**Kick-off: double-sided magnetic window cleaner**

We supply a large maker of household cleaning goods. It wants a window cleaner for people who can't safely reach the outside of their glazing: one half indoors, moved by hand, and one outdoors that follows it by magnets. The order is for 100,000 a year. It is a cheap product and the price is reopened every year, so parts should leave their tools finished and go together quickly.

What it has to do:

- Work on flat glazing 18 to 28 mm thick, in opening windows up to 800 mm across.
- Wash and then dry both faces in the same stroke, over a strip at least 130 mm wide, and to within 5 mm of a frame that it runs along.
- Keep the outdoor half in step in every direction, straight up and in turns included, with at least 1.3 times the force needed.
- Never drop anything into the street. Whatever secures the outdoor half must hold 200 N.
- Measure no more than 170 by 110 mm on the pane. The outdoor half may stand at most 25 mm off the glass, to pass behind screens and shutters.
- Weigh no more than 650 g in all.
- Give the fingers 15 mm of room under the handle. The handle must take 200 N of pull, 200 N of push and 30 N sideways.
- Be put away as one bundle. As stored, the halves should hold each other with less than 100 N and part with a twist of no more than 2.5 N m. Pinched fingers are the complaint that the customer fears most.
- Live in soapy water and on sunny sills at up to 50 °C, without rust or loss of grip on the glass.
- Let the user take off the washing surfaces without tools, to launder or replace them.
- Show no fixings on the faces that the user sees.

Materials, processes and suppliers are open.

The designer's answer:

## What the glass asks of the magnets

The hardest case is a straight upward stroke on 28 mm glazing. The outer half must be dragged against its wet weight (2.7 N), the drying lip (2 N of pressure at a friction of about 1) and pad and bar (about 2.2 N: the clamping force has fallen to some 9 N as the half trails, and 0.3 × 7.3 = 2.2). That makes 6.9 N. With the reserve of 1.3, the magnets must give 9 N sideways before they let go.

The opposite case is the two halves meeting with no glass between them. What holds through 28 mm then pulls more than ten times as hard, and that governs storage and the shells.

## Choosing the coupling

| Question | Taken | Alternative | Why it loses |
|---|---|---|---|
| Magnet layout | two blocks per half, 60 mm apart | one central disc | it gives no turning moment, so the outer blade would not stay in line |
| Magnet type | neodymium | ferrite | at 0.4 T against 1.4 T, pull falls to about a twelfth |
| Force setting | fixed | magnets moved by a dial | 1 mm of running room per half costs about 14% of the pull, and a dial adds parts to a cheap product |
| Flux return | tapered steel, 2.5 mm | full yoke, 5 mm | (100 × 30 × 5 − 5,575 mm³) × 0.00785 = 74 g more per half, which breaks the 650 g limit |
| Rear support | a hard bar | the lip itself | the lip would carry about 25 N on thin glazing, where 2 N is wanted |

Each block is 40 × 30 × 6 mm. Its pole face lies 2 mm from the glass: 1.2 mm of pocket floor and 0.8 mm of clearance. Estimated pull in line is 51 N at 18 mm and 24 N at 28 mm. On the upward stroke the outer half trails by 15 mm and gives 10.2 N before it breaks loose, or 10.2 / 6.9 = 1.5 times the need. In a turn it is 0.33 N m against 0.22. All of these need testing.

Blocks this thin work against a strong field of their own, so the grade is N50M, chosen to keep its pull up to 60 °C in this shape. The two blocks of a half turn opposite poles to the glass. The halves therefore couple only with their blades on the same side.

The steel plate behind the blocks is saturated and returns only part of their flux, yet it adds an estimated 60% to the pull at 28 mm. It is 30 mm wide between the magnets, where its flux crosses, and narrows to 8 mm at its ends.

## Wash first, dry last

From the leading edge, each half carries:

1. a felt pad, 141 × 20 × 3 mm, with two sponges behind it that keep it wet;
2. the magnets;
3. an acetal glide bar;
4. a rubber lip, the last thing to touch the glass.

The magnets pull between pad and bar, so both are pressed to the glass. The pad's centre is 28.9 mm ahead of the magnets' and the bar is 18.9 mm behind, so the bar takes 28.9 / 47.8 = 60% of the pull. The bar also fixes how far the lip bends: 0.8 mm.

The outer blade is 149.6 mm long in a channel open at both ends. The inner one is 144.8 mm, in a shut channel. The inner channel is set 3 mm further back, so the two lips pass each other unbent if the halves meet.

The pad stops (150 − 141) / 2 = 4.5 mm from a side frame; one of 125 mm would leave 12.5 mm unwashed. Its corners are rounded to 9.8 mm, which leaves 1.8 mm of wall at the carrier's own corners. So long a bed shuts off the carrier's hollow at the front, so the drains there go straight through the carrier.

The felt clings to hook tape and peels off at two round bays on its rear edge, near the ends. At the ends themselves they would break through the carrier's side. The sponges fill through the felt, so only the pad's face is dipped.

## Keeping it out of the street

A 2.5 mm nylon cord runs from the outer half to an adjustable wrist loop. Going out and back round an 800 mm sash takes 2 × 0.8 = 1.6 m; there is 1.9 m in the hank besides the loop. The cord passes through two holes in the outer cover, round a ribbed bridge, and is knotted in a sunk pocket. The half thus stays 22.5 mm deep. Two screws near the anchor tie cover to base, at 100 N each if they take the whole 200 N.

## A handle with nothing showing

The grip is a hollow neck with a tray, closed by an arched cap. The cover to the tray is 18 mm, clear of the flare at the neck. Fingers pull under the tray, so lifting doesn't load the cap's snaps.

Two screws from inside the cover hold the neck. At 200 N each carries 100 N on about 7.2 mm of full thread: 100 / (π × 2.9 × 7.2) = 1.5 MPa. A 30 N push at the top, 30 mm above the seat, adds 900 / 15.25 = 59 N over the pair.

## Putting it away

Face to face the halves would hold with an estimated 290 N and take 5 N m to twist apart. A 15 mm foam spacer bears on the magnet pockets alone and leaves 13.4 mm between the wiping faces. The hold falls to about 73 N and the twist to 1.5–2 N m. Pads, bars and lips rest unloaded.

Both wiping faces warn against leaving the spacer out: a danger sign on one magnet pocket, and on the other two halves with the spacer between them. The signs are moulded 0.3 mm deep into the pocket floors, so they can't peel off or touch the glass.

## What each piece is made of

At 100,000 a year, moulds and dies pay for themselves, and moulded colour and gloss need no finishing.

| Pieces | Material | Process | What it asks of the shape |
|---|---|---|---|
| Covers, bases, carriers, neck, cap | ABS | injection moulding | walls mostly 1.5 to 2.3 mm, thinner ribs, 1° of draft; only the cap needs slides, provided that the 0.25 mm beads in the blade channels spring off their core, which the toolmaker must confirm |
| Glide bars | acetal | injection moulding | parted at the back, so no flash meets the glass |
| Blades | natural rubber | extruded, cut | one section for both lengths |
| Backing plates | steel DC01 | stamped, tumbled, powder-coated | flat, no holes |
| Pads, hook tape, sponges | felt, nylon hook fabric, foam | die-cut | flat outlines |
| Spacer | closed-cell polyethylene foam | extruded, cut | constant section |
| Magnets, screws, cord | NdFeB, stainless steel, nylon | bought | – |

A welded seam would save few screws: five of the seven in each half also hold the pad carrier. All are driven from the glass side.

## Building and servicing

1. Screw the neck into the inner cover and snap on the cap. Thread and knot the cord in the outer cover.
2. Check polarity, pot the magnets in the bases, and lay the plates on them.
3. Close each half with its two rear screws.
4. Press in the blade, lay in the glide bar, and screw on the carrier, which traps the bar.
5. Add tape, sponges and pad.
6. Join the halves crosswise on the spacer, where they don't pull, and turn them into line.

The user changes pads by hand and pulls a worn blade out by the end of its lip. There is no wiring.

## Check against the brief

| Target | Verdict |
|---|---|
| Strip 130 mm, within 5 mm of a side frame | drying met: 144.8 mm and 2.6 mm, both at the inner blade; washing met in width, 141 mm, but its 4.5 mm holds only for a new, centred pad: one that is 1 mm short leaves (150 − 140) / 2 = 5 mm, so shrinkage in the laundry must be measured and a felt chosen that keeps its length; whether the felt stays wet at its ends, 22.5 mm beyond the sponges, is to be tested |
| Within 5 mm of a top frame | washing missed outdoors: the half sags there by some 15 × 2.7 / 10.2 = 4 mm, so its pad stops about 8.5 mm from the frame and its lip about 4.2 mm; the sag must be measured; a pad that makes up for 4 mm would end 1 mm from the end of the half, which leaves no room for the carrier's wall |
| In step, 1.3 times | to be tested; estimate 1.5 at 28 mm |
| Nothing dropped; securing load 200 N | to be tested wet, from the finished anchor to the sliding hitch of the wrist loop; the outer pad, sponges and blade aren't on the cord, and only hooks and beads hold them, so whether they stay in place when the half falls must be tried too |
| 170 × 110 mm; 25 mm off the glass | met: 150 × 95 mm; 22.5 mm |
| 650 g | met on estimate: the parts add up to about 557 g |
| Finger room 15 mm | met: 18 mm, clear of the flare |
| Handle loads | threads lightly stressed; shells to be tested, sideways at 51 N |
| Stored hold and twist | to be tested, also after weeks at 50 °C, as the foam creeps under load and lets the magnets closer; estimates 73 N and 2 N m when new |
| One bundle | met: the magnets clamp the spacer between the halves, and the hank stays tied to the outer one |
| 50 °C, soapy water | magnets meant for 60 °C, which the supplier's demagnetization curves must show for this shape; coatings, and how rubber and ABS age in the sun, to be tested |
| Pads off without tools, no visible fixings | pads met; tops and sides show only the cord's knot, but four screw heads show on each wiping face when the halves are apart; plugs could drop into the street, so may the heads stay? A question for the buyer |
| Cheap at 100,000 a year | not costed; 16 screws and four potted magnets are where price talks will press |

Weak spots, and what they ask for:

- **A lost spacer.** The halves then snap together with 290 N and can pinch. The storage targets hold only with it in place. Both wiping faces warn against joining the halves without it, but the signs have the base's own dark colour, and nothing keeps the spacer from being lost. It must be tied to the cord beside the wrist loop. How the cord leaves the foam without lying on the magnet pockets, and how the spacer hangs clear of the working hand, has to be worked out. Even then it can be left out, so whether users notice, understand and heed the warning must be tried, with weak magnets.
- **Thin glazing.** One fixed set pulls twice as hard at 18 mm as at 28 mm. Moving both halves then takes about 2 × (0.3 × 49 + 2) = 33 N, and some 6 N more straight up: a firm push, and over the 30 N handle case. The friction is a guess, so the handle must be tested with the reserve of 1.3, at 1.3 × 39 = 51 N.
- **The end of a stroke.** The lip runs about 75 mm behind the leading edge, so the user must turn the tool at the frame and run along it to dry the last band. A small patch in each corner is left to a cloth. Outdoors that means leaning out, so there the patch must stay as it is, streaks and all, and the instructions must forbid reaching for it. Whether such corners will do is for the buyer to say.

What comes next; the model that follows has none of it yet:

1. Tie the spacer to the cord. Measure the sag along a top frame, and rework the outer carrier so that its pad makes up for it. Release waits for all of these.
2. Try the spacer's warning on users, load the handle, and run every other test still open above, the 200 N pull on the cord, its anchor and its hitches first. Release waits for these too.
3. Ask the buyer about the screw heads and the undried corners. Only a no holds up release.

design.py (build123d, millimetres) builds the pieces and their assembly, and ends with product, the parts list, where each made piece names the folder of its shop programs. Its other words: bodies: what moves as one, the first standing still; joins: how the copies of a body hold; joints: a tree, each at 0 in the pose drawn; after: joints that move first; holds_by: the pair that keeps a setting, or hand, or load; loose: taken away before the rest moves; cables: drawn only; order: each copy with the way it comes from, and how far; show: about six seconds of the product at work; bends: pressed aside as the other moves; in_place: wound, tied or threaded where it sits; yearly: how many are made in a year; spec: the ratings, loads, sizes and flows of such a product; turn: leaves its place by turning.

FILE: design.py
"""Double-sided magnetic window cleaner: the hand moves the inner half, and magnets drag the outer half along behind the pane."""

import math

from build123d import *


# The pieces of a half share one origin, the middle of its wiping face. Z points away from the glass, +Y to the blade.
LENGTH, WIDTH, CORNER = 150, 95, 20.5
CARRIER_Z, LAND_Z, SEAT_Z, SEAM_Z = 1, 3, 4.8, 9.6  # carrier's face, land beside the blade, carrier's seat, seam of base and cover
EDGE_Z, BEVEL, BLEND, DOME = 18.5, 1.2, 0.5, 4  # top of the cover's bevel, and the dome that rises from it
FLAT_L, FLAT_W, FLAT_R = 56, 38, 12  # the level middle of the dome
HALF = EDGE_Z + DOME  # the outer cover is domed like the inner one
WALL, SIDE, PARTITION, RIB, INSIDE_R, DRAFT, RIB_DRAFT = 2, 2.3, 1.5, 1.2, 0.8, 1, 0.5
PLAY, SKIRT, LIP, LEAD_IN = 0.2, 1.1, 2, 0.3  # the step joint at each seam
LATCH_PLAY = 0.25  # under each square catch
FLOOR_Z = SEAT_Z + PARTITION  # the base's floor is an inner wall where the carrier covers it
# Ribs and bosses are drawn without their root radii

# Wiper blade: one piece, a hollow foot with a single lip that trails toward +Y. It is the last thing to touch the glass.
OUTER_BLADE_Y, CHANNEL_W, CHANNEL_Z, CHANNEL_R, MOUTH_R, STEP_Y = 23.5, 6, 7, 1.2, 0.6, 17.5
INNER_BLADE_Y = OUTER_BLADE_Y + CHANNEL_W / 2  # set back, so that the two lips pass each other unbent when the halves meet
BEAD, BEAD_Z, BEAD_RAMP = 0.25, 3.9, 0.4  # a bead along each side of the channel's mouth catches the foot's shoulder
SQUEEZE, FOOT_Z, VOID_W, VOID_H = 0.2, 2.8, 3.4, 1.8  # the foot is drawn free, this much wider a side than its channel
WIPER_Y, WIPER_T, ROOT_LEAN, TIP_LEAN = 1, 0.8, 10, 35
BITE = 0.8  # the lip is drawn free, this far past the wiping face; bent back by the glass, it presses with 2 N
RIDGE_W, RIDGE_H, RIDGE_X = 1.4, 0.5, [-40, 0, 40]  # ridges across the channel's floor bite into the foot, which can't creep along it when soapy
OUTER_BLADE_L, INNER_BLADE_L = LENGTH - 0.4, LENGTH - 2 * SIDE - 0.6

# The glide bar is the rear foot of a half, and sets how far the lip bends. It runs on the wet film ahead of the blade, close behind the magnets.
BAR_W, BAR_R, BAR_CORE, BAR_TAB = 4, 0.8, 1.4, 4
BAR_Y = STEP_Y - PLAY - BAR_W / 2

# Magnets N50M: blocks this thin need the coercivity of an M grade to keep their pull in sun and warm water, up to 60 C
# In both halves the one at +X turns its north pole to the glass and the other its south pole, so the halves couple only
# with their blades on the same side. The steel plate runs saturated: it returns a part of their flux, and adds 60% to the pull at 28 mm.
# This set is for 18 to 28 mm of glazing, which it clamps with 51 to 24 N in line. The hardest case is an upward stroke at 28 mm: the outer
# half trails by 15 mm, and before it breaks loose the magnets give 10.2 N, 1.5 times what weight (2.7 N), lip (friction 1), pad and bar (0.3) ask.
# In a turn they give 0.33 N m against 0.22. The halves are joined crosswise, where they don't pull, turned into line, and twisted apart again.
# They are put away on the spacer, where they hold with 73 N and part with 1.5 to 2 N m; without it they hold with 290 N, take 5 N m, and can pinch.
GLAZING = 28
MAGNET_L, MAGNET_W, MAGNET_T, MAGNET_PITCH, POCKET_Z, POCKET_FLOOR = 40, 30, 6, 60, 0.8, 1.2
POCKET_L, POCKET_W = MAGNET_L + 2 * PLAY, MAGNET_W + 2 * PLAY
MAGNET_Y, MAGNET_Z = BAR_Y - BAR_W / 2 - PLAY - PARTITION - POCKET_W / 2, POCKET_Z + POCKET_FLOOR
MAGNETS = [(s * MAGNET_PITCH / 2, MAGNET_Y) for s in (-1, 1)]
PLATE_L, PLATE_W, PLATE_T, PLATE_R = MAGNET_PITCH + MAGNET_L, MAGNET_W, 2.5, 2  # the plate reaches over both magnets
PLATE_WAIST, PLATE_TIP = 30, 8  # it is full width between them, where all its flux crosses, and narrows toward its ends
PLATE_Z = MAGNET_Z + MAGNET_T
RIM_Z = PLATE_Z + PLATE_T  # the rim round the pockets locates the plate
COVER_RIBS, PLINTH_RIBS, RIB_Z = [-42, -12, 12, 42], [-21.4, 21.4], 14.3  # the inner cover has two more, under the ends of the grip
LONG_RIBS, LONG_RIB, LONG_RIB_Z = [-12.3, 12.3], 1.3, 12.8  # deeper ones, whose middles come down to the plate and its rim
BAR_L = MAGNET_PITCH + POCKET_L + 2 * PARTITION  # the glide bar is as long as both pockets
BASE_RIBS = [x + s * (POCKET_L + PARTITION) / 2 for x, _ in MAGNETS for s in (-1, -0.5, 0, 0.5, 1)]  # five along each pocket
SPACER_L, SPACER_W, SPACER_T, SPACER_R = PLATE_L, MAGNET_W, 15, 2  # the storage spacer
SIGN_DEPTH = 0.3  # the warning against joining the halves without it, sunk into the pockets' floors

# Pad carrier, and the felt pad, which clings to hook tape and is peeled off to be washed or changed
CARRIER_END, CARRIER_EDGE, CARRIER_HEEL, CARRIER_INSET, REVEAL = 16, 0.4, 1.5, 0.1, 0.3
CARRIER_WALL, CARRIER_PLAY = 1.5, 0.3
PAD_L, PAD_W, PAD_T, PAD_R, PAD_Y, TAPE_T = 141, 20, 3, 9.8, -32.5, 0.5  # it washes to 4.5 mm from a side frame; its corners keep clear of the carrier's
BED_Z = PAD_T + TAPE_T
BAY_D, BAYS = 8, [(s * 61, PAD_Y + PAD_W / 2) for s in (-1, 1)]  # room for a fingernail at the pad's rear edge, beside the magnet pockets
# Two sponges lie right behind the pad and keep it wet; they fill through it, so only the pad's face is dipped
SPONGE_L, SPONGE_W, SPONGE_T, SPONGE_R, SPONGE_PITCH, SPONGE_PLAY = 40, 12, 6, 4, 56, 0.3  # they are drawn free; the pad squeezes them by 15%
SPONGES = [(s * SPONGE_PITCH / 2, PAD_Y) for s in (-1, 1)]
DRAIN_D = 2.5
DRAIN_L, DRAIN_W, DRAINS = 5, 1.4, [(-40, -44.3), (40, -44.3)]  # at the front wall of a base: they let rinsing water out ahead of the blade

# Thread-forming screws ST2.9, all hidden. Two at the rear close a half and take the cord's pull; five more also hold its carrier, three of them at the ends of the sponges.
SCREW_D, POINT_L, POINT_D, HEAD_D, HEAD_H = 2.9, 2.3, 0.6, 5.5, 2.4
SCREW_L, CLAMP, GRIP_SCREW_L, GRIP_CLAMP, TIP_ROOM = 9.5, 1.5, 13, 3.5, 0.6  # each screw, and what lies under its head
PILOT, CLEAR, BOSS_D, WELL_D, CUP_D = 2.3, 3.3, 6.4, 6.6, 9
REAR_SCREW_X, REAR_SCREW_Y, SIDE_SCREW_X, SIDE_SCREW_Y = 30, 38, 62, 6
HEAD_Z = SEAM_Z - CLAMP
CUP_HEAD_Z = HEAD_Z - CARRIER_WALL
REAR_SCREWS = [(s * REAR_SCREW_X, REAR_SCREW_Y) for s in (-1, 1)]
SIDE_SCREWS = [(s * SIDE_SCREW_X, SIDE_SCREW_Y) for s in (-1, 1)]
PAD_SCREWS = [(s * SPONGE_PITCH, PAD_Y) for s in (-1, 0, 1)]
CARRIER_SCREWS = SIDE_SCREWS + PAD_SCREWS
SCREWS = REAR_SCREWS + CARRIER_SCREWS

# Grip
NECK_L, NECK_W, NECK_R, NECK_GAP = 49, 30.5, 5, 0.4
GRIP_L, GRIP_W, GRIP_R, TRAY_EDGE, TRAY_BAND, TRAY_BEVEL = 70, 50, 15, 0.5, 1.2, 15
TRAY_Z, GRIP_SEAM_Z, GRIP_TOP, CROWN_R = 40.5, 43.5, 51.5, 300
FLARE_R, NECK_Z, PLINTH_Z, DECK_Z = 5, HALF - 1, HALF + 2, 33
GRIP_SCREWS, GRIP_HEAD_Z = [(-16.5, 0), (16.5, 0)], PLINTH_Z - GRIP_CLAMP
TAB_X, TAB_Y, TAB_W, TAB_T = 6, 9.5, 8, 1.4  # the cap's four snap tabs
EYE_W, EYE_H, EYE_Z, TOOTH, SLOT_W = 4, 2.8, DECK_Z - LATCH_PLAY, 0.8, 3.2  # their eyes, and the teeth in the deck's slots

# Safety cord and its anchor in the outer cover
CORD_D = 2.5
CORD_HOLE, ANCHOR_Y, ANCHOR_L, ANCHOR_W, ANCHOR_Z, ANCHOR_PITCH = 3.5, 33, 20, 17, 14.8, 11
ANCHOR_HOLES = [(s * ANCHOR_PITCH / 2, ANCHOR_Y - 3) for s in (-1, 1)]
SADDLE_W, SADDLE_H = 4.2, 3.1
HANK_L, HANK_R, HANK_CORE, HANK_WAIST, STRANDS, WRAPS = 92, 10, 5.1, 27, 12, 17
CORD_PITCH = CORD_D + 0.1
KNOT_R = CORD_PITCH + CORD_D / 2
LOOP_L, LOOP_W, LOOP_TAIL = 90, 12, 10  # the loop for the wrist
STOW_X, HANK_Y, SPACER_Y, LOOP_X, LOOP_Y = 14, 58, 63, 62, 84.5
HANK_Z = SPACER_T + HANK_R
LIFT_Y = -180


def oblong(z, length, width, radius=0, at=((0, 0),)):
    """A sketch of rounded rectangles at height z."""
    with BuildSketch(Plane.XY.offset(z), mode=Mode.PRIVATE) as sketch:
        with Locations(*at):
            RectangleRounded(length, width, radius) if radius else Rectangle(length, width)
    return sketch.sketch


def discs(z, d, at=((0, 0),)):
    with BuildSketch(Plane.XY.offset(z), mode=Mode.PRIVATE) as sketch:
        with Locations(*at):
            Circle(d / 2)
    return sketch.sketch


def body_plan(z, inset=0):
    return oblong(z, LENGTH - 2 * inset, WIDTH - 2 * inset, CORNER - inset)


def neck_plan(z, inset=0):
    return oblong(z, NECK_L - 2 * inset, NECK_W - 2 * inset, max(NECK_R - inset, 0.5))


def grip_plan(z, inset=0):
    return oblong(z, GRIP_L - 2 * inset, GRIP_W - 2 * inset, GRIP_R - inset)


def pocket_plan(z, outset=0):
    return oblong(z, POCKET_L + 2 * outset, POCKET_W + 2 * outset, 0.5 + outset, MAGNETS)


def plate_plan(z, outset=0):
    return oblong(z, MAGNET_PITCH + POCKET_L + 2 * outset, POCKET_W + 2 * outset, 0.5 + outset, [(0, MAGNET_Y)])


def sponge_plan(z, y=PAD_Y):
    """The windows that the sponges stand in."""
    return oblong(z, SPONGE_L + 2 * SPONGE_PLAY, SPONGE_W + 2 * SPONGE_PLAY, SPONGE_R + SPONGE_PLAY, [(x, y) for x, _ in SPONGES])


def trench_plan(z, outset=0):
    """The room behind the pad, for the sponges and the cups of three screws."""
    outset += SPONGE_PLAY
    return oblong(z, 2 * SPONGE_PITCH + SPONGE_W + 2 * outset, SPONGE_W + 2 * outset, SPONGE_R + outset, [(0, PAD_Y)])


def warning_plan(z):
    """A danger sign on one magnet pocket, and on the other two halves with the spacer between them."""
    (sign_x, y), (stack_x, _) = MAGNETS
    sign_y = y + 3.75
    corners = lambda r: [(sign_x + r * math.sin(a), sign_y - r * math.cos(a)) for a in (0, 2 * math.pi / 3, 4 * math.pi / 3)]
    with BuildSketch(Plane.XY.offset(z), mode=Mode.PRIVATE) as signs:
        Polygon(corners(15), align=None)
        Polygon(corners(11), align=None, mode=Mode.SUBTRACT)
        with Locations((sign_x, sign_y - 2.5)):
            Rectangle(2, 6)
        with Locations((sign_x, sign_y + 3.2)):
            Circle(1.2)
        with Locations((stack_x, y - 8), (stack_x, y + 8)):
            Rectangle(26, 3)
        with Locations((stack_x, y)):
            Rectangle(18, 8)
    return signs.sketch


def pad_plan(z, outset=0):
    return oblong(z, PAD_L + 2 * outset, PAD_W + 2 * outset, PAD_R + outset, [(0, PAD_Y)])


def anchor_plan(z, outset=0):
    return oblong(z, ANCHOR_L + 2 * outset, ANCHOR_W + 2 * outset, 3 + outset, [(0, ANCHOR_Y)])


def strip(z, y0, y1, length=LENGTH + 10):
    """A sketch of the band from y0 to y1 along the body."""
    return oblong(z, length, y1 - y0, at=[(0, (y0 + y1) / 2)])


def tab_spots(y):
    return [(sx * TAB_X, sy * y) for sx in (-1, 1) for sy in (-1, 1)]


def level(part, z):
    """The edges of a part that lie at height z."""
    return part.edges().filter_by(lambda e: abs(e.bounding_box().min.Z - z) < 1e-3 and abs(e.bounding_box().max.Z - z) < 1e-3)


def dome(edge_z, inset):
    """Sections of the cover's dome, a parabola from its edge to the level middle."""
    sections = []
    for t in (0, 0.25, 0.5, 0.75, 1):
        length, width, radius = (edge + (middle - edge) * t for edge, middle in ((LENGTH - 2 * inset, FLAT_L), (WIDTH - 2 * inset, FLAT_W), (CORNER - inset, FLAT_R)))
        sections.append(oblong(edge_z + DOME * t * (2 - t), length, width, radius + CORNER * t * (1 - t)))
    return sections


def lean(height, angle=DRAFT):
    return height * math.tan(math.radians(angle))


def pilots(z, depth, spots):
    """Cored pilot holes of the screws, each with a lead-in."""
    r = PILOT / 2
    with BuildPart() as hole:
        with BuildSketch(Plane.XZ):
            Polygon((0, 0), (r + LEAD_IN, 0), (r, LEAD_IN), (r - lean(depth, 0.6), depth), (0, depth), align=None)
        revolve()
    return [Pos(x, y, z) * hole.part for x, y in spots]


def cover_ribs(across):
    with BuildPart() as ribs:
        extrude(oblong(HALF, RIB, WIDTH, at=[(x, 0) for x in across]), RIB_Z - HALF, taper=RIB_DRAFT)
        extrude(oblong(HALF, LENGTH, LONG_RIB, at=[(0, y) for y in LONG_RIBS]), LONG_RIB_Z - HALF, taper=RIB_DRAFT)
        extrude(oblong(HALF, PLATE_L, LONG_RIB, at=[(0, y) for y in LONG_RIBS]), RIM_Z - HALF, taper=RIB_DRAFT)
    return ribs.part


def cover_shell(ribs):
    """What both covers share: wall, bevel, dome, rebate, screw bosses, and ribs that stiffen it and shut the backing plate in."""
    wall_h, room_h = EDGE_Z - BEVEL - SEAM_Z, EDGE_Z - WALL - SEAM_Z
    tie, tie_z, depth = LENGTH / 2 - SPONGE_PITCH, EDGE_Z + 1, SCREW_L - CLAMP + TIP_ROOM
    at_ends, at_sides = SIDE_SCREWS + PAD_SCREWS[::2], REAR_SCREWS + PAD_SCREWS[1:2]
    with BuildPart() as room:
        extrude(body_plan(SEAM_Z, SIDE), room_h, taper=DRAFT)
        loft(dome(EDGE_Z - WALL, SIDE + lean(room_h)))
        fillet(level(room, EDGE_Z - WALL), INSIDE_R)
        extrude(body_plan(SEAM_Z, SKIRT), LIP + LATCH_PLAY, taper=DRAFT)
        extrude(discs(HALF, BOSS_D, SCREWS), SEAM_Z - HALF, taper=RIB_DRAFT, mode=Mode.SUBTRACT)
        add(cover_ribs(ribs), mode=Mode.SUBTRACT)
        # Each boss is tied to a wall
        extrude(oblong(tie_z, tie, LONG_RIB, at=[(x + math.copysign(tie / 2 + 2, x), y) for x, y in at_ends]), RIB_Z - tie_z, taper=RIB_DRAFT, mode=Mode.SUBTRACT)
        extrude(oblong(tie_z, LONG_RIB, tie, at=[(x, y + math.copysign(tie / 2 + 2, y)) for x, y in at_sides]), RIB_Z - tie_z, taper=RIB_DRAFT, mode=Mode.SUBTRACT)
    with BuildPart() as shell:
        extrude(body_plan(SEAM_Z), wall_h, taper=DRAFT)
        extrude(body_plan(EDGE_Z - BEVEL, lean(wall_h)), BEVEL, taper=45)
        fillet(level(shell, EDGE_Z - BEVEL), BLEND)
        loft(dome(EDGE_Z, lean(wall_h) + BEVEL))
        add(room.part, mode=Mode.SUBTRACT)
        # The bosses along the sides stand higher in the dome, and are cored deeper against sink
        for spots, deeper in ((at_ends, 0), (REAR_SCREWS, 0.7), (PAD_SCREWS[1:2], 1.4)):
            add(pilots(SEAM_Z, depth + deeper, spots), mode=Mode.SUBTRACT)
    return shell.part


def make_inner_cover():
    # Under the plinth, each screw's head bears on a pad between a rib and the end wall
    with BuildPart() as hollow:
        extrude(neck_plan(NECK_Z - WALL, 2 * WALL + PLAY), PLINTH_Z - NECK_Z, taper=DRAFT)
        add(cover_ribs(COVER_RIBS + PLINTH_RIBS), mode=Mode.SUBTRACT)
        extrude(oblong(PLINTH_Z, BOSS_D + 2.6, BOSS_D + 2.6, at=GRIP_SCREWS), -GRIP_CLAMP, taper=DRAFT, mode=Mode.SUBTRACT)
    with BuildPart() as cover:
        add(cover_shell(COVER_RIBS + PLINTH_RIBS))
        # Seat of the neck, and the plinth that locates it and takes the twist; the hole in its middle drains the grip
        extrude(neck_plan(HALF - 1, -NECK_GAP - WALL), -WALL, taper=DRAFT)
        extrude(neck_plan(HALF, -NECK_GAP), NECK_Z - HALF, taper=DRAFT, mode=Mode.SUBTRACT)
        extrude(neck_plan(NECK_Z, WALL + PLAY), PLINTH_Z - NECK_Z, taper=DRAFT)
        chamfer(level(cover, PLINTH_Z), 0.5)
        add(hollow.part, mode=Mode.SUBTRACT)
        extrude(discs(PLINTH_Z, CLEAR, GRIP_SCREWS), -GRIP_CLAMP, mode=Mode.SUBTRACT)
        extrude(discs(PLINTH_Z, DRAIN_D), -WALL, mode=Mode.SUBTRACT)
    return cover.part


def make_outer_cover():
    with BuildPart() as tub:
        extrude(anchor_plan(HALF, WALL), ANCHOR_Z - WALL - HALF, taper=DRAFT)
        with BuildPart(mode=Mode.INTERSECT):
            extrude(body_plan(SEAM_Z, 2), EDGE_Z - 1 - SEAM_Z)
            loft(dome(EDGE_Z - 1, 2))
    with BuildPart() as saddle:
        extrude(oblong(ANCHOR_Z - WALL, SADDLE_W, ANCHOR_W + 1.5 * WALL, at=[(0, ANCHOR_Y)]), -SADDLE_H, taper=DRAFT)
        fillet(level(saddle, ANCHOR_Z - WALL - SADDLE_H).filter_by(Axis.Y), 1.2)
    with BuildPart() as cover:
        add(cover_shell(COVER_RIBS))
        # A sunk pocket for the knot, so that the half lies flat
        add(tub.part)
        extrude(anchor_plan(HALF), ANCHOR_Z - HALF, taper=DRAFT, mode=Mode.SUBTRACT)
        # Two cord holes with eased mouths; the cord turns over a round rib, which carries the bridge between them
        extrude(discs(ANCHOR_Z, CORD_HOLE, ANCHOR_HOLES), -WALL, mode=Mode.SUBTRACT)
        chamfer(cover.edges().filter_by(GeomType.CIRCLE).filter_by(lambda e: abs(e.radius - CORD_HOLE / 2) < 0.01), 0.5)
        add(saddle.part)
    return cover.part


def channel_section():
    """The blade's channel, seen along it: a round-cornered U, with a bead and a rounded lead-in at each side of its mouth."""
    half = CHANNEL_W / 2
    with BuildSketch(mode=Mode.PRIVATE) as section:
        Polygon((0, CHANNEL_Z), (0, 0), (half + 1, 0), (half + 1, LAND_Z), (half - BEAD, LAND_Z), (half - BEAD, BEAD_Z), (half, BEAD_Z + BEAD_RAMP), (half - lean(CHANNEL_Z - BEAD_Z), CHANNEL_Z), align=None)
        mirror(about=Plane.YZ)
        fillet(section.vertices().filter_by(lambda v: abs(v.Y - CHANNEL_Z) < 0.01 and abs(v.X) > 1), CHANNEL_R)
        fillet(section.vertices().filter_by(lambda v: abs(v.Y - LAND_Z) < 0.01 and abs(v.X) < half), MOUTH_R)
    return section.sketch


def base_tray(blade_y, channel_length):
    """The dark tray of a half, with a blade channel of that place and length. Its screws shut their holes, so toward the glass only two drains at the front are open."""
    near, far = blade_y - CHANNEL_W / 2, blade_y + CHANNEL_W / 2
    rib_y0, rib_y1 = PAD_Y - SPONGE_W / 2 - 1, MAGNET_Y - POCKET_W / 2
    with BuildPart() as channel:
        extrude(Plane.YZ.offset(-LENGTH) * Pos(blade_y, 0) * channel_section(), 2 * LENGTH)
        extrude(strip(0, -WIDTH, WIDTH, channel_length + 2 * lean(CHANNEL_Z)), CHANNEL_Z + 1, taper=DRAFT, mode=Mode.INTERSECT)
    with BuildPart() as room:
        extrude(body_plan(SEAM_Z + LIP, SIDE), LAND_Z + WALL - SEAM_Z - LIP, taper=DRAFT)
        extrude(strip(LAND_Z, -WIDTH, STEP_Y + WALL), FLOOR_Z - LAND_Z, taper=DRAFT, mode=Mode.SUBTRACT)
        extrude(strip(LAND_Z, near - WALL, far + WALL), CHANNEL_Z + WALL - LAND_Z, taper=DRAFT, mode=Mode.SUBTRACT)
        fillet(level(room, LAND_Z + WALL) + level(room, FLOOR_Z).filter_by(lambda e: e.center().Y < STEP_Y + WALL - 0.5), INSIDE_R)
    with BuildPart() as base:
        # Tray, lip, and the seat of the pad carrier, which ends in a rounded step
        extrude(body_plan(SEAM_Z), LAND_Z - SEAM_Z, taper=DRAFT)
        extrude(body_plan(SEAM_Z, SKIRT + PLAY), LIP, taper=DRAFT)
        chamfer(level(base, SEAM_Z + LIP), LEAD_IN)
        extrude(strip(LAND_Z, -WIDTH, STEP_Y), SEAT_Z - LAND_Z, taper=DRAFT, mode=Mode.SUBTRACT)
        fillet(level(base, LAND_Z).sort_by(Axis.Y)[0], CHANNEL_R)
        add(room.part, mode=Mode.SUBTRACT)
        # Ribs that carry the magnets' pull forward to the pad
        extrude(oblong(FLOOR_Z, RIB, rib_y1 - rib_y0, at=[(x, (rib_y0 + rib_y1) / 2) for x in BASE_RIBS]), RIM_Z - FLOOR_Z, taper=RIB_DRAFT)
        # Magnet pockets reach toward the glass. The glide bar lies between them and a fence on the step; the rim round both locates the backing plate.
        extrude(pocket_plan(SEAT_Z, PARTITION), POCKET_Z - SEAT_Z, taper=DRAFT)
        fillet(level(base, POCKET_Z), CARRIER_EDGE)
        extrude(strip(SEAT_Z, STEP_Y, STEP_Y + PARTITION, PLATE_L), CARRIER_Z - SEAT_Z, taper=DRAFT)
        extrude(plate_plan(FLOOR_Z, PARTITION), RIM_Z - FLOOR_Z, taper=RIB_DRAFT)
        extrude(plate_plan(RIM_Z, 0.1 + LEAD_IN), -0.5, taper=35, mode=Mode.SUBTRACT)
        extrude(plate_plan(RIM_Z, 0.1), PLATE_Z - 0.3 - RIM_Z, taper=RIB_DRAFT, mode=Mode.SUBTRACT)
        extrude(pocket_plan(RIM_Z, 0.1), MAGNET_Z - RIM_Z, taper=RIB_DRAFT, mode=Mode.SUBTRACT)
        extrude(oblong(PLATE_Z, MAGNET_PITCH - POCKET_L - 2 * PARTITION, POCKET_W, 0.5, [(0, MAGNET_Y)]), FLOOR_Z - PLATE_Z, taper=DRAFT, mode=Mode.SUBTRACT)
        # Trench of the sponges, open toward the pad
        extrude(trench_plan(FLOOR_Z, PARTITION), SEAM_Z - FLOOR_Z, taper=DRAFT)
        extrude(trench_plan(SEAT_Z), HEAD_Z - SEAT_Z, taper=DRAFT, mode=Mode.SUBTRACT)
        # Blade channel
        add(channel.part, mode=Mode.SUBTRACT)
        extrude(oblong(CHANNEL_Z, RIDGE_W, CHANNEL_W - 2 * CHANNEL_R - 0.4, at=[(x, blade_y) for x in RIDGE_X]), -RIDGE_H, taper=30)
        # Screw wells; those at the sides take the carrier's cups and locate it
        for spots, z, d in ((SIDE_SCREWS, SEAT_Z, CUP_D + PLAY), (REAR_SCREWS, LAND_Z, WELL_D)):
            extrude(discs(z + 1, d + 2 * PARTITION, spots), SEAM_Z - z - 1, taper=DRAFT)
            extrude(discs(z, d, spots), HEAD_Z - z, taper=DRAFT, mode=Mode.SUBTRACT)
        extrude(discs(SEAT_Z, CUP_D + PLAY + 2 * LEAD_IN, SIDE_SCREWS), 0.5, taper=35, mode=Mode.SUBTRACT)
        extrude(discs(HEAD_Z, CLEAR, SCREWS), CLAMP, mode=Mode.SUBTRACT)
        # Drains, which go on through the carrier
        extrude(oblong(SEAT_Z, DRAIN_L, DRAIN_W, 0.5, DRAINS), WALL + INSIDE_R, mode=Mode.SUBTRACT)
        extrude(warning_plan(POCKET_Z), SIGN_DEPTH, mode=Mode.SUBTRACT)
    return base.part


def make_inner_base():
    """Indoors the channel is shut at both ends."""
    return base_tray(INNER_BLADE_Y, LENGTH - 2 * SIDE)


def make_outer_base():
    """Outdoors the channel is open at both ends."""
    return base_tray(OUTER_BLADE_Y, LENGTH + 10)


def notch_plan(z):
    """The carrier's opening round the magnet pockets and the glide bar."""
    outset = PARTITION + CARRIER_PLAY
    return oblong(z, MAGNET_PITCH + POCKET_L + 2 * outset, 2 * POCKET_W, 0.5 + outset, [(0, MAGNET_Y + POCKET_W / 2 - outset)])


def make_pad_carrier():
    """A U round the magnet pockets. Its hollow is open at the rear, ahead of the blade, and its arms lie over the tabs of the glide bar."""
    inside_z = CARRIER_Z + CARRIER_WALL
    with BuildPart() as room:
        extrude(body_plan(SEAT_Z, CARRIER_WALL + REVEAL), inside_z - SEAT_Z, taper=DRAFT)
        fillet(level(room, inside_z), CARRIER_EDGE)
    with BuildPart() as behind:
        with BuildSketch(Plane.YZ) as side:
            Polygon((0, SEAT_Z), (0, SEAM_Z), (WIDTH, SEAM_Z), (WIDTH, 0), (CARRIER_END, 0), (CARRIER_END, SEAT_Z), align=None)
            fillet(side.vertices().filter_by(lambda v: abs(v.X - CARRIER_END) < 0.01).sort_by(Axis.Y)[-1], CARRIER_HEEL)
        extrude(amount=LENGTH, both=True)
    with BuildPart() as carrier:
        extrude(body_plan(SEAT_Z - REVEAL, CARRIER_INSET), CARRIER_Z - SEAT_Z + REVEAL, taper=DRAFT)
        extrude(body_plan(SEAT_Z - REVEAL, CARRIER_INSET), REVEAL, taper=45)
        fillet(level(carrier, CARRIER_Z), CARRIER_EDGE)
        add(room.part, mode=Mode.SUBTRACT)
        add(behind.part, mode=Mode.SUBTRACT)
        # Bed of the pad, whose floor lies on the base, with a window for each sponge
        extrude(pad_plan(CARRIER_Z + 1, CARRIER_PLAY + CARRIER_WALL), SEAT_Z - CARRIER_Z - 1, taper=DRAFT)
        extrude(discs(inside_z, BAY_D + 2 * CARRIER_WALL, BAYS), SEAT_Z - inside_z, taper=DRAFT)
        extrude(pad_plan(CARRIER_Z, CARRIER_PLAY), BED_Z - CARRIER_Z, taper=DRAFT, mode=Mode.SUBTRACT)
        extrude(discs(CARRIER_Z, BAY_D, BAYS), BED_Z - CARRIER_Z, taper=DRAFT, mode=Mode.SUBTRACT)
        extrude(sponge_plan(BED_Z), SEAT_Z - BED_Z, mode=Mode.SUBTRACT)
        # The bed shuts off the hollow at the front, so the base's drains go straight through
        extrude(oblong(CARRIER_Z, DRAIN_L, DRAIN_W, 0.5, DRAINS), SEAT_Z - CARRIER_Z, mode=Mode.SUBTRACT)
        extrude(notch_plan(CARRIER_Z), SEAT_Z - CARRIER_Z, mode=Mode.SUBTRACT)
        # Cups that sink the screw heads, each with a lead-in
        for spots, z in ((SIDE_SCREWS, inside_z), (PAD_SCREWS, SEAT_Z)):
            with Locations(*[(x, y, z) for x, y in spots]):
                Cone(CUP_D / 2 + lean(SEAT_Z - z), CUP_D / 2 - lean(HEAD_Z - SEAT_Z), HEAD_Z - z, align=(Align.CENTER, Align.CENTER, Align.MIN))
        chamfer(level(carrier, HEAD_Z), 0.6)
        extrude(discs(CARRIER_Z, WELL_D, CARRIER_SCREWS), CUP_HEAD_Z - CARRIER_Z, taper=DRAFT, mode=Mode.SUBTRACT)
        extrude(discs(CUP_HEAD_Z, CLEAR, CARRIER_SCREWS), CARRIER_WALL, mode=Mode.SUBTRACT)
    return carrier.part


def make_pad():
    with BuildPart() as pad:
        extrude(oblong(0, PAD_L, PAD_W, PAD_R), PAD_T)
    return pad.part


def make_hook_tape():
    """Self-adhesive; the sponges and the driver pass through it. Its hooks aren't drawn"""
    with BuildPart() as tape:
        extrude(oblong(0, PAD_L, PAD_W, PAD_R), TAPE_T)
        extrude(sponge_plan(0, y=0), TAPE_T, mode=Mode.SUBTRACT)
        extrude(discs(0, WELL_D, [(x, 0) for x, _ in PAD_SCREWS]), TAPE_T, mode=Mode.SUBTRACT)
    return tape.part


def make_sponge():
    with BuildPart() as sponge:
        extrude(oblong(0, SPONGE_L, SPONGE_W, SPONGE_R), SPONGE_T)
    return sponge.part


def plate_corners():
    side = [(PLATE_L / 2, PLATE_TIP / 2), (PLATE_WAIST / 2, PLATE_W / 2), (-PLATE_WAIST / 2, PLATE_W / 2), (-PLATE_L / 2, PLATE_TIP / 2)]
    return side + [(-x, -y) for x, y in side]


def make_backing_plate():
    with BuildPart() as plate:
        with BuildSketch() as blank:
            Polygon(plate_corners(), align=None)
            fillet(blank.vertices(), PLATE_R)
        extrude(amount=PLATE_T)
    return plate.part


def blade_section():
    """The foot's nose leads in, and its void lets it spring past the beads. It is pressed home on the flat ahead of the lip, and pulled out by the lip's end."""
    wide, neck, nose = CHANNEL_W / 2 + SQUEEZE, CHANNEL_W / 2 - BEAD, CHANNEL_W / 2 - CHANNEL_R
    root = Vector(WIPER_Y, FOOT_Z)
    edge = root + Vector(lean(FOOT_Z + BITE, (ROOT_LEAN + TIP_LEAN) / 2), -FOOT_Z - BITE)
    back, heel = edge + Vector(WIPER_T, 0).rotate(Axis.Z, TIP_LEAN), root + Vector(WIPER_T, 0)
    with BuildSketch(mode=Mode.PRIVATE) as section:
        Polygon((0, CHANNEL_Z), (0, FOOT_Z), (neck, FOOT_Z), (neck, BEAD_Z), (wide, BEAD_Z + BEAD_RAMP), (wide, CHANNEL_Z - 2), (nose, CHANNEL_Z), align=None)
        mirror(about=Plane.YZ)
        with Locations((0, (FOOT_Z + CHANNEL_Z) / 2)):
            SlotOverall(VOID_W, VOID_H, mode=Mode.SUBTRACT)
        with BuildLine():
            for start, end in ((root, edge), (heel, back)):
                TangentArc(start, end, tangent=(lean(1, ROOT_LEAN), -1))
            Line(root, heel)
            Line(edge, back)
        make_face()
    return section.sketch


def cut_length(section, length):
    with BuildPart() as piece:
        extrude(Plane.YZ * section, length / 2, both=True)
    return piece.part


def make_inner_blade():
    return cut_length(blade_section(), INNER_BLADE_L)


def make_outer_blade():
    return cut_length(blade_section(), OUTER_BLADE_L)


def make_glide_bar():
    """It stands on the base between the carrier's arms, which hold it down by a tab at each end."""
    with BuildPart() as bar:
        extrude(oblong(SEAT_Z, BAR_L, BAR_W, 1.5), -SEAT_Z, taper=DRAFT)
        fillet(level(bar, 0), BAR_R)
        extrude(oblong(SEAT_Z, BAR_L + 2 * BAR_TAB, BAR_W, 1.5), CARRIER_Z + CARRIER_WALL - SEAT_Z, taper=DRAFT)
        extrude(oblong(SEAT_Z, BAR_L - 3, BAR_CORE, 0.5), WALL - SEAT_Z, taper=DRAFT, mode=Mode.SUBTRACT)
    return bar.part


def make_spacer():
    """Firm closed-cell foam. Between the halves it bears on the magnet pockets alone, so pads, bars and lips rest unloaded."""
    return cut_length(oblong(0, SPACER_W, SPACER_T, SPACER_R), SPACER_L)


def make_grip_neck():
    spread = lean(TRAY_Z - NECK_Z)
    at_neck = lambda edge: abs(edge.center().X) < NECK_L / 2 + 1 and abs(edge.center().Y) < NECK_W / 2 + 1
    with BuildPart() as bowl:
        extrude(grip_plan(GRIP_SEAM_Z + LIP, SIDE), TRAY_Z + WALL - GRIP_SEAM_Z - LIP, taper=DRAFT)
        extrude(neck_plan(TRAY_Z + WALL, WALL - spread), DECK_Z - TRAY_Z, taper=DRAFT)
        fillet(level(bowl, TRAY_Z + WALL).filter_by(at_neck), FLARE_R + WALL)
    with BuildPart() as neck:
        # Neck, flare, tray with its band and steep bevel, and lip
        extrude(neck_plan(TRAY_Z, -spread), NECK_Z - TRAY_Z, taper=DRAFT)
        extrude(grip_plan(GRIP_SEAM_Z), -TRAY_BAND, taper=DRAFT)
        extrude(grip_plan(GRIP_SEAM_Z - TRAY_BAND, lean(TRAY_BAND)), TRAY_Z + TRAY_BAND - GRIP_SEAM_Z, taper=TRAY_BEVEL)
        fillet(level(neck, TRAY_Z).filter_by(lambda edge: not at_neck(edge)), TRAY_EDGE)
        fillet(level(neck, TRAY_Z).filter_by(at_neck), FLARE_R)
        extrude(grip_plan(GRIP_SEAM_Z, SKIRT + PLAY), LIP, taper=DRAFT)
        chamfer(level(neck, GRIP_SEAM_Z + LIP), LEAD_IN)
        # Hollow above and below the deck
        add(bowl.part, mode=Mode.SUBTRACT)
        extrude(neck_plan(NECK_Z, WALL), DECK_Z - NECK_Z, taper=RIB_DRAFT, mode=Mode.SUBTRACT)
        # Screw bosses stand on the cover's plinth
        extrude(discs(DECK_Z, BOSS_D, GRIP_SCREWS), PLINTH_Z - DECK_Z, taper=DRAFT)
        extrude(oblong(DECK_Z, RIB + 0.1, NECK_W - 2, at=GRIP_SCREWS), PLINTH_Z + 3 - DECK_Z, taper=DRAFT)
        extrude(discs(DECK_Z + WALL, BOSS_D, GRIP_SCREWS), 1, taper=DRAFT)
        add(pilots(PLINTH_Z, GRIP_SCREW_L - GRIP_CLAMP + TIP_ROOM, GRIP_SCREWS), mode=Mode.SUBTRACT)
        # Slots for the cap's tabs, each with a tooth that enters the eye
        wall_y = TAB_Y + TAB_T / 2
        extrude(oblong(DECK_Z, TAB_W + 0.6, SLOT_W, at=tab_spots(wall_y - SLOT_W / 2)), WALL, mode=Mode.SUBTRACT)
        extrude(oblong(DECK_Z, EYE_W - 0.6, TOOTH, at=tab_spots(wall_y - TOOTH / 2)), WALL)
        chamfer(level(neck, DECK_Z + WALL).filter_by(lambda e: abs(abs(e.center().Y) - wall_y + TOOTH) < 0.01), 0.6)
    return neck.part


def crown(wall=0):
    """The arch that the palm lies on, as a sketch in the XZ plane."""
    with BuildSketch(Plane.XZ, mode=Mode.PRIVATE) as arch:
        with Locations((0, GRIP_TOP - CROWN_R)):
            Circle(CROWN_R - wall)
    return arch.sketch


def make_grip_cap():
    height, tip_z = GRIP_TOP - GRIP_SEAM_Z + 1, EYE_Z - 3
    with BuildPart() as room:
        extrude(grip_plan(GRIP_SEAM_Z, SIDE), height, taper=DRAFT)
        extrude(crown(WALL), GRIP_W, both=True, mode=Mode.INTERSECT)
        fillet(room.faces().sort_by(Axis.Z)[-1].edges(), INSIDE_R)
        extrude(grip_plan(GRIP_SEAM_Z, SKIRT), LIP + LATCH_PLAY, taper=DRAFT)
    with BuildPart() as cap:
        extrude(grip_plan(GRIP_SEAM_Z), height, taper=DRAFT)
        extrude(crown(), GRIP_W, both=True, mode=Mode.INTERSECT)
        chamfer(cap.faces().sort_by(Axis.Z)[-1].edges(), BEVEL)
        fillet(cap.edges().filter_by(lambda e: e.center().Z > GRIP_SEAM_Z + 1 and e.length > 2 * (GRIP_TOP - GRIP_SEAM_Z)), BLEND)
        add(room.part, mode=Mode.SUBTRACT)
        # Four tabs reach down through the neck's deck
        extrude(oblong(GRIP_TOP - 1.5, TAB_W, TAB_T, at=tab_spots(TAB_Y)), tip_z - GRIP_TOP + 1.5, taper=0.6)
        chamfer(level(cap, tip_z).filter_by(lambda e: abs(e.center().Y) > TAB_Y + 0.3), 0.4)
        extrude(oblong(EYE_Z, EYE_W, 2 * TAB_T, at=tab_spots(TAB_Y)), EYE_H, mode=Mode.SUBTRACT)
    return cap.part


def make_magnet():
    with BuildPart() as magnet:
        extrude(oblong(0, MAGNET_L, MAGNET_W), MAGNET_T)
        chamfer(magnet.edges(), 0.5)
    return magnet.part


def tapping_screw(length):
    with BuildPart() as screw:
        with BuildSketch(Plane.XZ):
            Polygon((0, -length), (POINT_D / 2, -length), (SCREW_D / 2, POINT_L - length), (SCREW_D / 2, 0), (HEAD_D / 2, 0), (HEAD_D / 2, HEAD_H), (0, HEAD_H), align=None)
        revolve()
        fillet(level(screw, HEAD_H).filter_by(GeomType.CIRCLE), 1)
        for size in ((3, 0.8), (0.8, 3)):
            extrude(oblong(HEAD_H, *size), -1.4, mode=Mode.SUBTRACT)
    return screw.part


def make_screw():
    return tapping_screw(SCREW_L)


def make_grip_screw():
    return tapping_screw(GRIP_SCREW_L)


def hank_spot(x, radius, strand):
    angle = 2 * math.pi * strand / STRANDS
    return Vector(x, radius * math.cos(angle), -radius * math.sin(angle))


def hank_path():
    """The cord is laid to and fro in loops, and then wound round their middle."""
    pitch, wrap, loop, last = CORD_PITCH, HANK_CORE + CORD_PITCH, HANK_R - CORD_D / 2, STRANDS - 1
    first = -WRAPS * pitch / 2
    round_way = lambda strand: (hank_spot(0, 1, strand + STRANDS / 4) + Vector(pitch / (2 * math.pi * wrap), 0, 0)).normalized()
    with BuildLine(mode=Mode.PRIVATE) as path:
        for k in range(last):
            way, end = (-1) ** k, HANK_L / 2 - 1.5 * (k % 3)
            Line(hank_spot(-way * HANK_WAIST, HANK_CORE, k), hank_spot(way * HANK_WAIST, HANK_CORE, k))
            bight = [(HANK_WAIST, HANK_CORE, 0), (HANK_WAIST + 7, HANK_CORE + 1.4, 0), (end - 6, loop - 0.4, 0), (end - 2.4, loop, 0.1)]
            spots = [*bight, (end - 1.2, loop, 0.5), *[(x, r, 1 - step) for x, r, step in bight[::-1]]]
            Spline([hank_spot(way * x, r, k + step) for x, r, step in spots], tangents=[(way, 0, 0), (-way, 0, 0)], tangent_scalars=(1, 1))
        turn_out = [(first - 1, HANK_CORE, 0), (first - 4.6, HANK_CORE + 1.4, 0), (first - 5.2, wrap + 1.2, 0.7), (first - 2.4, wrap + 0.6, 1.8), (first, wrap, 4)]
        Line(hank_spot(HANK_WAIST, HANK_CORE, last), hank_spot(first - 1, HANK_CORE, last))
        Spline([hank_spot(x, r, last + step) for x, r, step in turn_out], tangents=[(-1, 0, 0), round_way(last + 4)], tangent_scalars=(1, 1))
        for k in range(WRAPS):
            Spline([hank_spot(first + pitch * (k + n / 12), wrap, last + 4 + STRANDS * n / 12) for n in range(13)], tangents=[round_way(last + 4)] * 2, tangent_scalars=(1, 1))
    return Wire(path.edges())


def cord_along(path):
    with BuildPart() as cord:
        with BuildSketch(Plane(path @ 0, z_dir=path % 0)):
            Circle(CORD_D / 2)
        sweep(path=path, is_frenet=True)
    return cord.part


def make_cord_hank():
    return cord_along(hank_path())


def make_wrist_loop():
    """The cord's free end, turned back in a taut-line hitch, which is slid to fit the wrist and holds there under load."""
    side, floor = (LOOP_W - CORD_D) / 2, CORD_D / 2
    hitch = [(-CORD_PITCH * k / 8, CORD_PITCH * math.cos(k * math.pi / 4), KNOT_R + CORD_PITCH * math.sin(k * math.pi / 4)) for k in range(1, 25)]
    with BuildLine(mode=Mode.PRIVATE) as path:
        Line((-LOOP_TAIL, 0, KNOT_R), (4, 0, KNOT_R))
        Spline((4, 0, KNOT_R), (30, -side, floor), tangents=[(1, 0, 0)] * 2)
        Line((30, -side, floor), (LOOP_L - side, -side, floor))
        TangentArc((LOOP_L - side, -side, floor), (LOOP_L - side, side, floor), tangent=(1, 0, 0))
        Line((LOOP_L - side, side, floor), (12, side, floor))
        Spline((12, side, floor), (5, side - 0.8, floor + 0.2), (1.4, CORD_PITCH + 0.3, KNOT_R - 1), *hitch, tangents=[(-1, 0, 0), (-0.16, 0, 1)], tangent_scalars=(1, 1))
    return cord_along(Wire(path.edges()))

if __name__ == "__main__":
    inner, outer = Pos(0, 0, HALF), Pos(0, 0, HALF) * Rot(0, 180, 0)
    halves, head_down = (outer, inner), Rot(180, 0, 0)
    carrier, pad, tape, sponge, plate = make_pad_carrier(), make_pad(), make_hook_tape(), make_sponge(), make_backing_plate()
    bar, magnet, screw, grip_screw = make_glide_bar(), make_magnet(), make_screw(), make_grip_screw()
    heads = [(x, y, HEAD_Z) for x, y in REAR_SCREWS] + [(x, y, CUP_HEAD_Z) for x, y in CARRIER_SCREWS]
    assembly = Compound(children=[
        outer * make_outer_cover(),  # Outer cover-1
        outer * make_outer_base(),  # Outer base-1
        outer * Pos(0, OUTER_BLADE_Y) * make_outer_blade(),  # Outer blade-1
        inner * make_inner_cover(),  # Inner cover-1
        inner * make_inner_base(),  # Inner base-1
        inner * Pos(0, INNER_BLADE_Y) * make_inner_blade(),  # Inner blade-1
        inner * make_grip_neck(),  # Grip neck-1
        inner * make_grip_cap(),  # Grip cap-1
        *[half * carrier for half in halves],  # Pad carrier
        *[half * Pos(0, PAD_Y) * pad for half in halves],  # Pad
        *[half * Pos(0, PAD_Y, PAD_T) * tape for half in halves],  # Hook tape
        *[half * Pos(x, y, HEAD_Z - SPONGE_T) * sponge for half in halves for x, y in SPONGES],  # Sponge
        *[half * Pos(0, MAGNET_Y, PLATE_Z) * plate for half in halves],  # Backing plate
        *[half * Pos(x, y, MAGNET_Z) * magnet for half in halves for x, y in MAGNETS],  # Magnet
        *[half * Pos(0, BAR_Y) * bar for half in halves],  # Glide bar
        *[half * Pos(head) * head_down * screw for half in halves for head in heads],  # Screw
        *[inner * Pos(x, y, GRIP_HEAD_Z) * head_down * grip_screw for x, y in GRIP_SCREWS],  # Grip screw
        Pos(STOW_X, SPACER_Y, SPACER_T / 2) * make_spacer(),  # Spacer-1
        Pos(STOW_X, HANK_Y, HANK_Z) * Rot(0, 180, 0) * make_cord_hank(),  # Cord hank-1
        Pos(LOOP_X, LOOP_Y) * Rot(0, 0, 180) * make_wrist_loop(),  # Wrist loop-1
    ])


def copies(name, n, each=1):
    """The copies of a piece in half n: 1 is the outer half, 2 the inner."""
    return [f"{name}-{(n - 1) * each + k + 1}" for k in range(each)]


def half_copies(n, side):
    own = [f"{side} {name}-1" for name in ("cover", "base", "blade")]
    shared = (("Pad carrier", 1), ("Pad", 1), ("Hook tape", 1), ("Sponge", 2), ("Backing plate", 1), ("Magnet", 2), ("Glide bar", 1), ("Screw", len(SCREWS)))
    return own + [copy for name, each in shared for copy in copies(name, n, each)]


def half_joins(n, side):
    base = f"{side} base-1"
    return [[f"Hook tape-{n}", f"Pad carrier-{n}", "glue"], [f"Pad-{n}", f"Hook tape-{n}", "linked"], [f"{side} blade-1", base, "snap"],
            *[[magnet, base, "glue"] for magnet in copies("Magnet", n, 2)],
            *[[magnet, f"Backing plate-{n}", "magnet"] for magnet in copies("Magnet", n, 2)]]


def half_steps(n, side, up, cover):
    back, glass, screws = [0, 0, up], [0, 0, -up], copies("Screw", n, len(SCREWS))
    return [{"put": [f"{side} base-1"]},
            {"put": copies("Magnet", n, 2), "from": back, "travel": 25},
            {"put": [f"Backing plate-{n}"], "from": back, "travel": 20},
            {"put": [cover], "from": back, "travel": 25},
            {"put": screws[:len(REAR_SCREWS)], "from": glass, "travel": 25},
            {"put": [f"{side} blade-1"], "from": glass, "travel": 15},
            {"put": [f"Glide bar-{n}"], "from": glass, "travel": 15},
            {"put": [f"Pad carrier-{n}"], "from": glass, "travel": 20},
            {"put": screws[len(REAR_SCREWS):], "from": glass, "travel": 25},
            {"put": [f"Hook tape-{n}"], "from": glass, "travel": 10},
            {"put": copies("Sponge", n, 2), "from": glass, "travel": 15},
            {"put": [f"Pad-{n}"], "from": glass, "travel": 10}]


def lead():
    """From the hank round the spacer's end and under the dome, through both holes round the bridge, and hitched to itself in the pocket."""
    (x, y), floor, knot_y = ANCHOR_HOLES[1], HALF - ANCHOR_Z + WALL / 2, ANCHOR_Y + 2
    over = floor + WALL / 2 + SADDLE_H + CORD_PITCH / 2
    hitch = [((CORD_PITCH * math.cos(k * math.pi / 2), knot_y + CORD_PITCH * k / 4, KNOT_R - CORD_PITCH * math.sin(k * math.pi / 2)), (-math.sin(k * math.pi / 2), 0.16, -math.cos(k * math.pi / 2))) for k in range(8)]
    past, wraps_end = STOW_X - SPACER_L / 2, STOW_X - WRAPS * CORD_PITCH / 2
    laid = [((wraps_end, HANK_Y, HANK_Z + HANK_CORE + CORD_PITCH), (0, -1, 0)), ((wraps_end - 2, WIDTH / 2 + 2.3, HANK_Z), (-0.3, 0, -1)),
            ((past + 10, WIDTH / 2 + 2, SPACER_T + CORD_D / 2), (-1, 0, 0)), ((past, WIDTH / 2 + 2, SPACER_T + CORD_D / 2), (-1, 0, 0)), ((past - 8, WIDTH / 2 + 2, SPACER_T / 2), (0, 0, -1))]
    spots = [((past, WIDTH / 2 - 1.5, CORD_D / 2), (1, -0.3, 0)), ((-8, WIDTH / 2 - 2, CORD_D / 2), (1, 0, 0)), ((0, ANCHOR_Y + 7, KNOT_R - 1), (0, -1, 0.4)), ((0, knot_y, KNOT_R), (0, -1, 0)),
             ((-x, y, floor), (0, 0, 1)), ((-x / 2, y, over - 0.7), (1, 0, 1)), ((0, y, over), (1, 0, 0)), ((x / 2, y, over - 0.7), (1, 0, -1)), ((x, y, floor), (0, 0, -1)), *hitch]
    return [[body, list(spot), list(way)] for body, line in (("wrist", laid), ("outer half", spots)) for spot, way in line]


def free_end():
    return [["wrist", [STOW_X + HANK_WAIST, HANK_Y + HANK_CORE, HANK_Z], [1, 0, 0]], ["wrist", [STOW_X + SPACER_L / 2, HANK_Y + HANK_CORE + 1, HANK_Z - 2], [1, 0.2, -0.3]],
            ["wrist", [LOOP_X + LOOP_TAIL, LOOP_Y, KNOT_R], [-1, 0, 0]]]


WHITE, DARK, LIGHT, WHITE_CORD = "#f4f4f4 plastic", "#77787a plastic", "#cfd0d2 plastic", "white plastic"
product = {
    "name": "Double-sided magnetic window cleaner",
    "yearly": 100000,
    "pieces": {
        "Outer cover": {"folder": "outer_cover", "material": "ABS", "finish": WHITE},
        "Inner cover": {"folder": "inner_cover", "material": "ABS", "finish": WHITE},
        "Outer base": {"folder": "outer_base", "material": "ABS", "finish": DARK},
        "Inner base": {"folder": "inner_base", "material": "ABS", "finish": DARK},
        "Pad carrier": {"folder": "pad_carrier", "material": "ABS", "finish": LIGHT},
        "Grip neck": {"folder": "grip_neck", "material": "ABS", "finish": DARK},
        "Grip cap": {"folder": "grip_cap", "material": "ABS", "finish": WHITE},
        "Pad": {"folder": "pad", "material": "felt", "finish": "#bfc0c2 felt"},
        "Hook tape": {"folder": "hook_tape", "material": "fabric", "finish": "black fabric"},
        "Sponge": {"folder": "sponge", "material": "foam", "finish": "black foam"},
        "Outer blade": {"folder": "outer_blade", "material": "rubber NR", "finish": "black rubber"},
        "Inner blade": {"folder": "inner_blade", "material": "rubber NR", "finish": "black rubber"},
        "Glide bar": {"folder": "glide_bar", "material": "acetal (POM)", "finish": "black plastic"},
        "Backing plate": {"folder": "backing_plate", "material": "steel DC01", "finish": "black paint"},
        "Spacer": {"folder": "spacer", "material": "foam", "finish": "white foam"},
        "Magnet": {"bought": "block magnet NdFeB N50M 40 x 30 x 6, Ni-Cu-epoxy coated, magnetized through its thickness", "material": "NdFeB", "finish": "black paint", "grams": 54},
        "Screw": {"bought": "TAPPING 2.9x9.5", "material": "stainless steel 304", "finish": "stainless steel"},
        "Grip screw": {"bought": "TAPPING 2.9x13", "material": "stainless steel 304", "finish": "stainless steel"},
        # Hank, loop and the two lines under cables are one cord of 2.3 m
        "Cord hank": {"bought": "braided nylon cord 2.5 mm, 1.9 m of it in a hank", "material": "nylon cord", "finish": WHITE_CORD, "grams": 8},
        "Wrist loop": {"bought": "braided nylon cord 2.5 mm, its last 0.25 m tied in an adjustable loop", "material": "nylon cord", "finish": WHITE_CORD, "grams": 1},
    },
    "bodies": {"sill": ["Spacer-1"], "wrist": ["Cord hank-1", "Wrist loop-1"],
               "inner half": [*half_copies(2, "Inner"), "Grip neck-1", "Grip cap-1", "Grip screw-1", "Grip screw-2"], "outer half": half_copies(1, "Outer")},
    # Each magnet is potted: epoxy fills the gap all round it, up to the plate. The tape is stuck by its own adhesive,
    # and its hooks are linked in the loops of the felt.
    "joins": [*half_joins(1, "Outer"), *half_joins(2, "Inner"), ["Grip cap-1", "Grip neck-1", "snap"]],
    # The hand moves the inner half, and the magnets drag the outer one. The spacer stays on the sill, and the cord goes with the wrist.
    # Across and stroke are the hand's freedoms, within an arm's reach: the tool only lies on the sill or the pane, without guide or stop.
    # Across also raises it to the upright pane, and stroke turns it there. Coupling is the gap that the glazing fills, and the twist that
    # parts the halves, which only stick together by their magnets. The hank pays out as the tool moves, but stays wound here
    "joints": [
        {"name": "across", "type": "turn-slide", "on": "sill", "moves": "wrist", "at": [0, LIFT_Y, 0], "axis": [1, 0, 0],
         "range": {"slide": [-400, 400], "turn": [0, 90]}, "loose": True, "holds_by": "hand"},
        {"name": "stroke", "type": "turn-slide", "on": "wrist", "moves": "inner half", "at": [0, MAGNET_Y, HALF], "axis": [0, -1, 0], "about": [0, 0, 1],
         "range": {"slide": [0, 800], "turn": [-180, 180]}, "after": {"stroke.slide": 60}, "loose": True, "holds_by": "hand"},
        {"name": "coupling", "type": "turn-slide", "on": "inner half", "moves": "outer half", "at": [0, MAGNET_Y, HALF], "axis": [0, 0, -1],
         "range": {"slide": [0, GLAZING], "turn": [-180, 180]}, "after": {"across.turn": 90, "stroke.slide": 60}, "loose": True, "holds_by": ["Magnet-1", "Magnet-4"]},
    ],
    # In the twist, each lip wipes over the other half's bar as it does over the glass.
    "bends": [["Outer blade-1", "Glide bar-2"], ["Inner blade-1", "Glide bar-1"]],
    # There is no motor, supply or wiring: the safety cord is the only line.
    "cables": [{"d": CORD_D, "finish": WHITE_CORD, "through": lead()}, {"d": CORD_D, "finish": WHITE_CORD, "through": free_end()}],
    "order": [
        {"group": "handle", "steps": [{"put": ["Inner cover-1"]}, {"put": ["Grip neck-1"], "from": [0, 0, 1], "travel": 15},
                                      {"put": ["Grip screw-1", "Grip screw-2"], "from": [0, 0, -1], "travel": 30}, {"put": ["Grip cap-1"], "from": [0, 0, 1], "travel": 25}]},
        {"group": "inner half", "steps": half_steps(2, "Inner", 1, "@handle")},
        {"group": "outer half", "steps": half_steps(1, "Outer", -1, "Outer cover-1")},
        {"put": ["@outer half"]},
        {"put": ["@inner half"], "from": [0, 0, 1], "travel": 40},
        {"put": ["Spacer-1"], "from": [0, 1, 0], "travel": 20},
        # The cord is threaded through the outer cover before that is screwed on, and only wound and tied here
        {"put": ["Cord hank-1"], "in_place": "wound"},
        {"put": ["Wrist loop-1"], "in_place": "tied"},
    ],
    "show": [
        {"move": {"across.turn": 90, "stroke.slide": 40}, "seconds": 0.9},
        {"move": {"coupling.slide": 4, "coupling.turn": 70}, "seconds": 0.6},
        {"move": {"coupling.slide": 24, "coupling.turn": 0}, "seconds": 0.6},
        {"move": {"stroke.turn": 90}, "seconds": 0.5},
        {"move": {"across.slide": 110}, "seconds": 0.8},
        {"move": {"stroke.turn": -90, "stroke.slide": 85}, "seconds": 0.9},
        {"move": {"across.slide": -70}, "seconds": 1},
        {"move": {"stroke.turn": 0, "stroke.slide": 40, "across.slide": 0, "coupling.slide": 0}, "seconds": 0.7},
        {"move": {"across.turn": 0, "stroke.slide": 0}, "seconds": 0.7},
    ],
    # Loads: a fall on the cord, the push of a stroke, a hand's full pull under the grip and push on it, and the magnets' pull and twist face to face.
    # The cord takes its load only once the outer half has left the pane, so none of it passes to the inner half
    "spec": {"grams": 557, "size": [LENGTH, None, HALF + GRIP_TOP], "loads": [
        {"on": "Outer cover-1", "newtons": 200, "way": [0, 1, 0], "at": [0, ANCHOR_HOLES[0][1], HALF - ANCHOR_Z]},
        {"on": "Grip cap-1", "newtons": 30, "way": [0, -1, 0]},
        {"on": "Grip neck-1", "newtons": 200, "way": [0, 0, 1]},
        {"on": "Grip cap-1", "newtons": 200, "way": [0, 0, -1]},
        {"on": "Backing plate-2", "newtons": 290, "way": [0, 0, -1]},
        {"joint": "coupling.turn", "newton_metres": 5},
    ]},
}
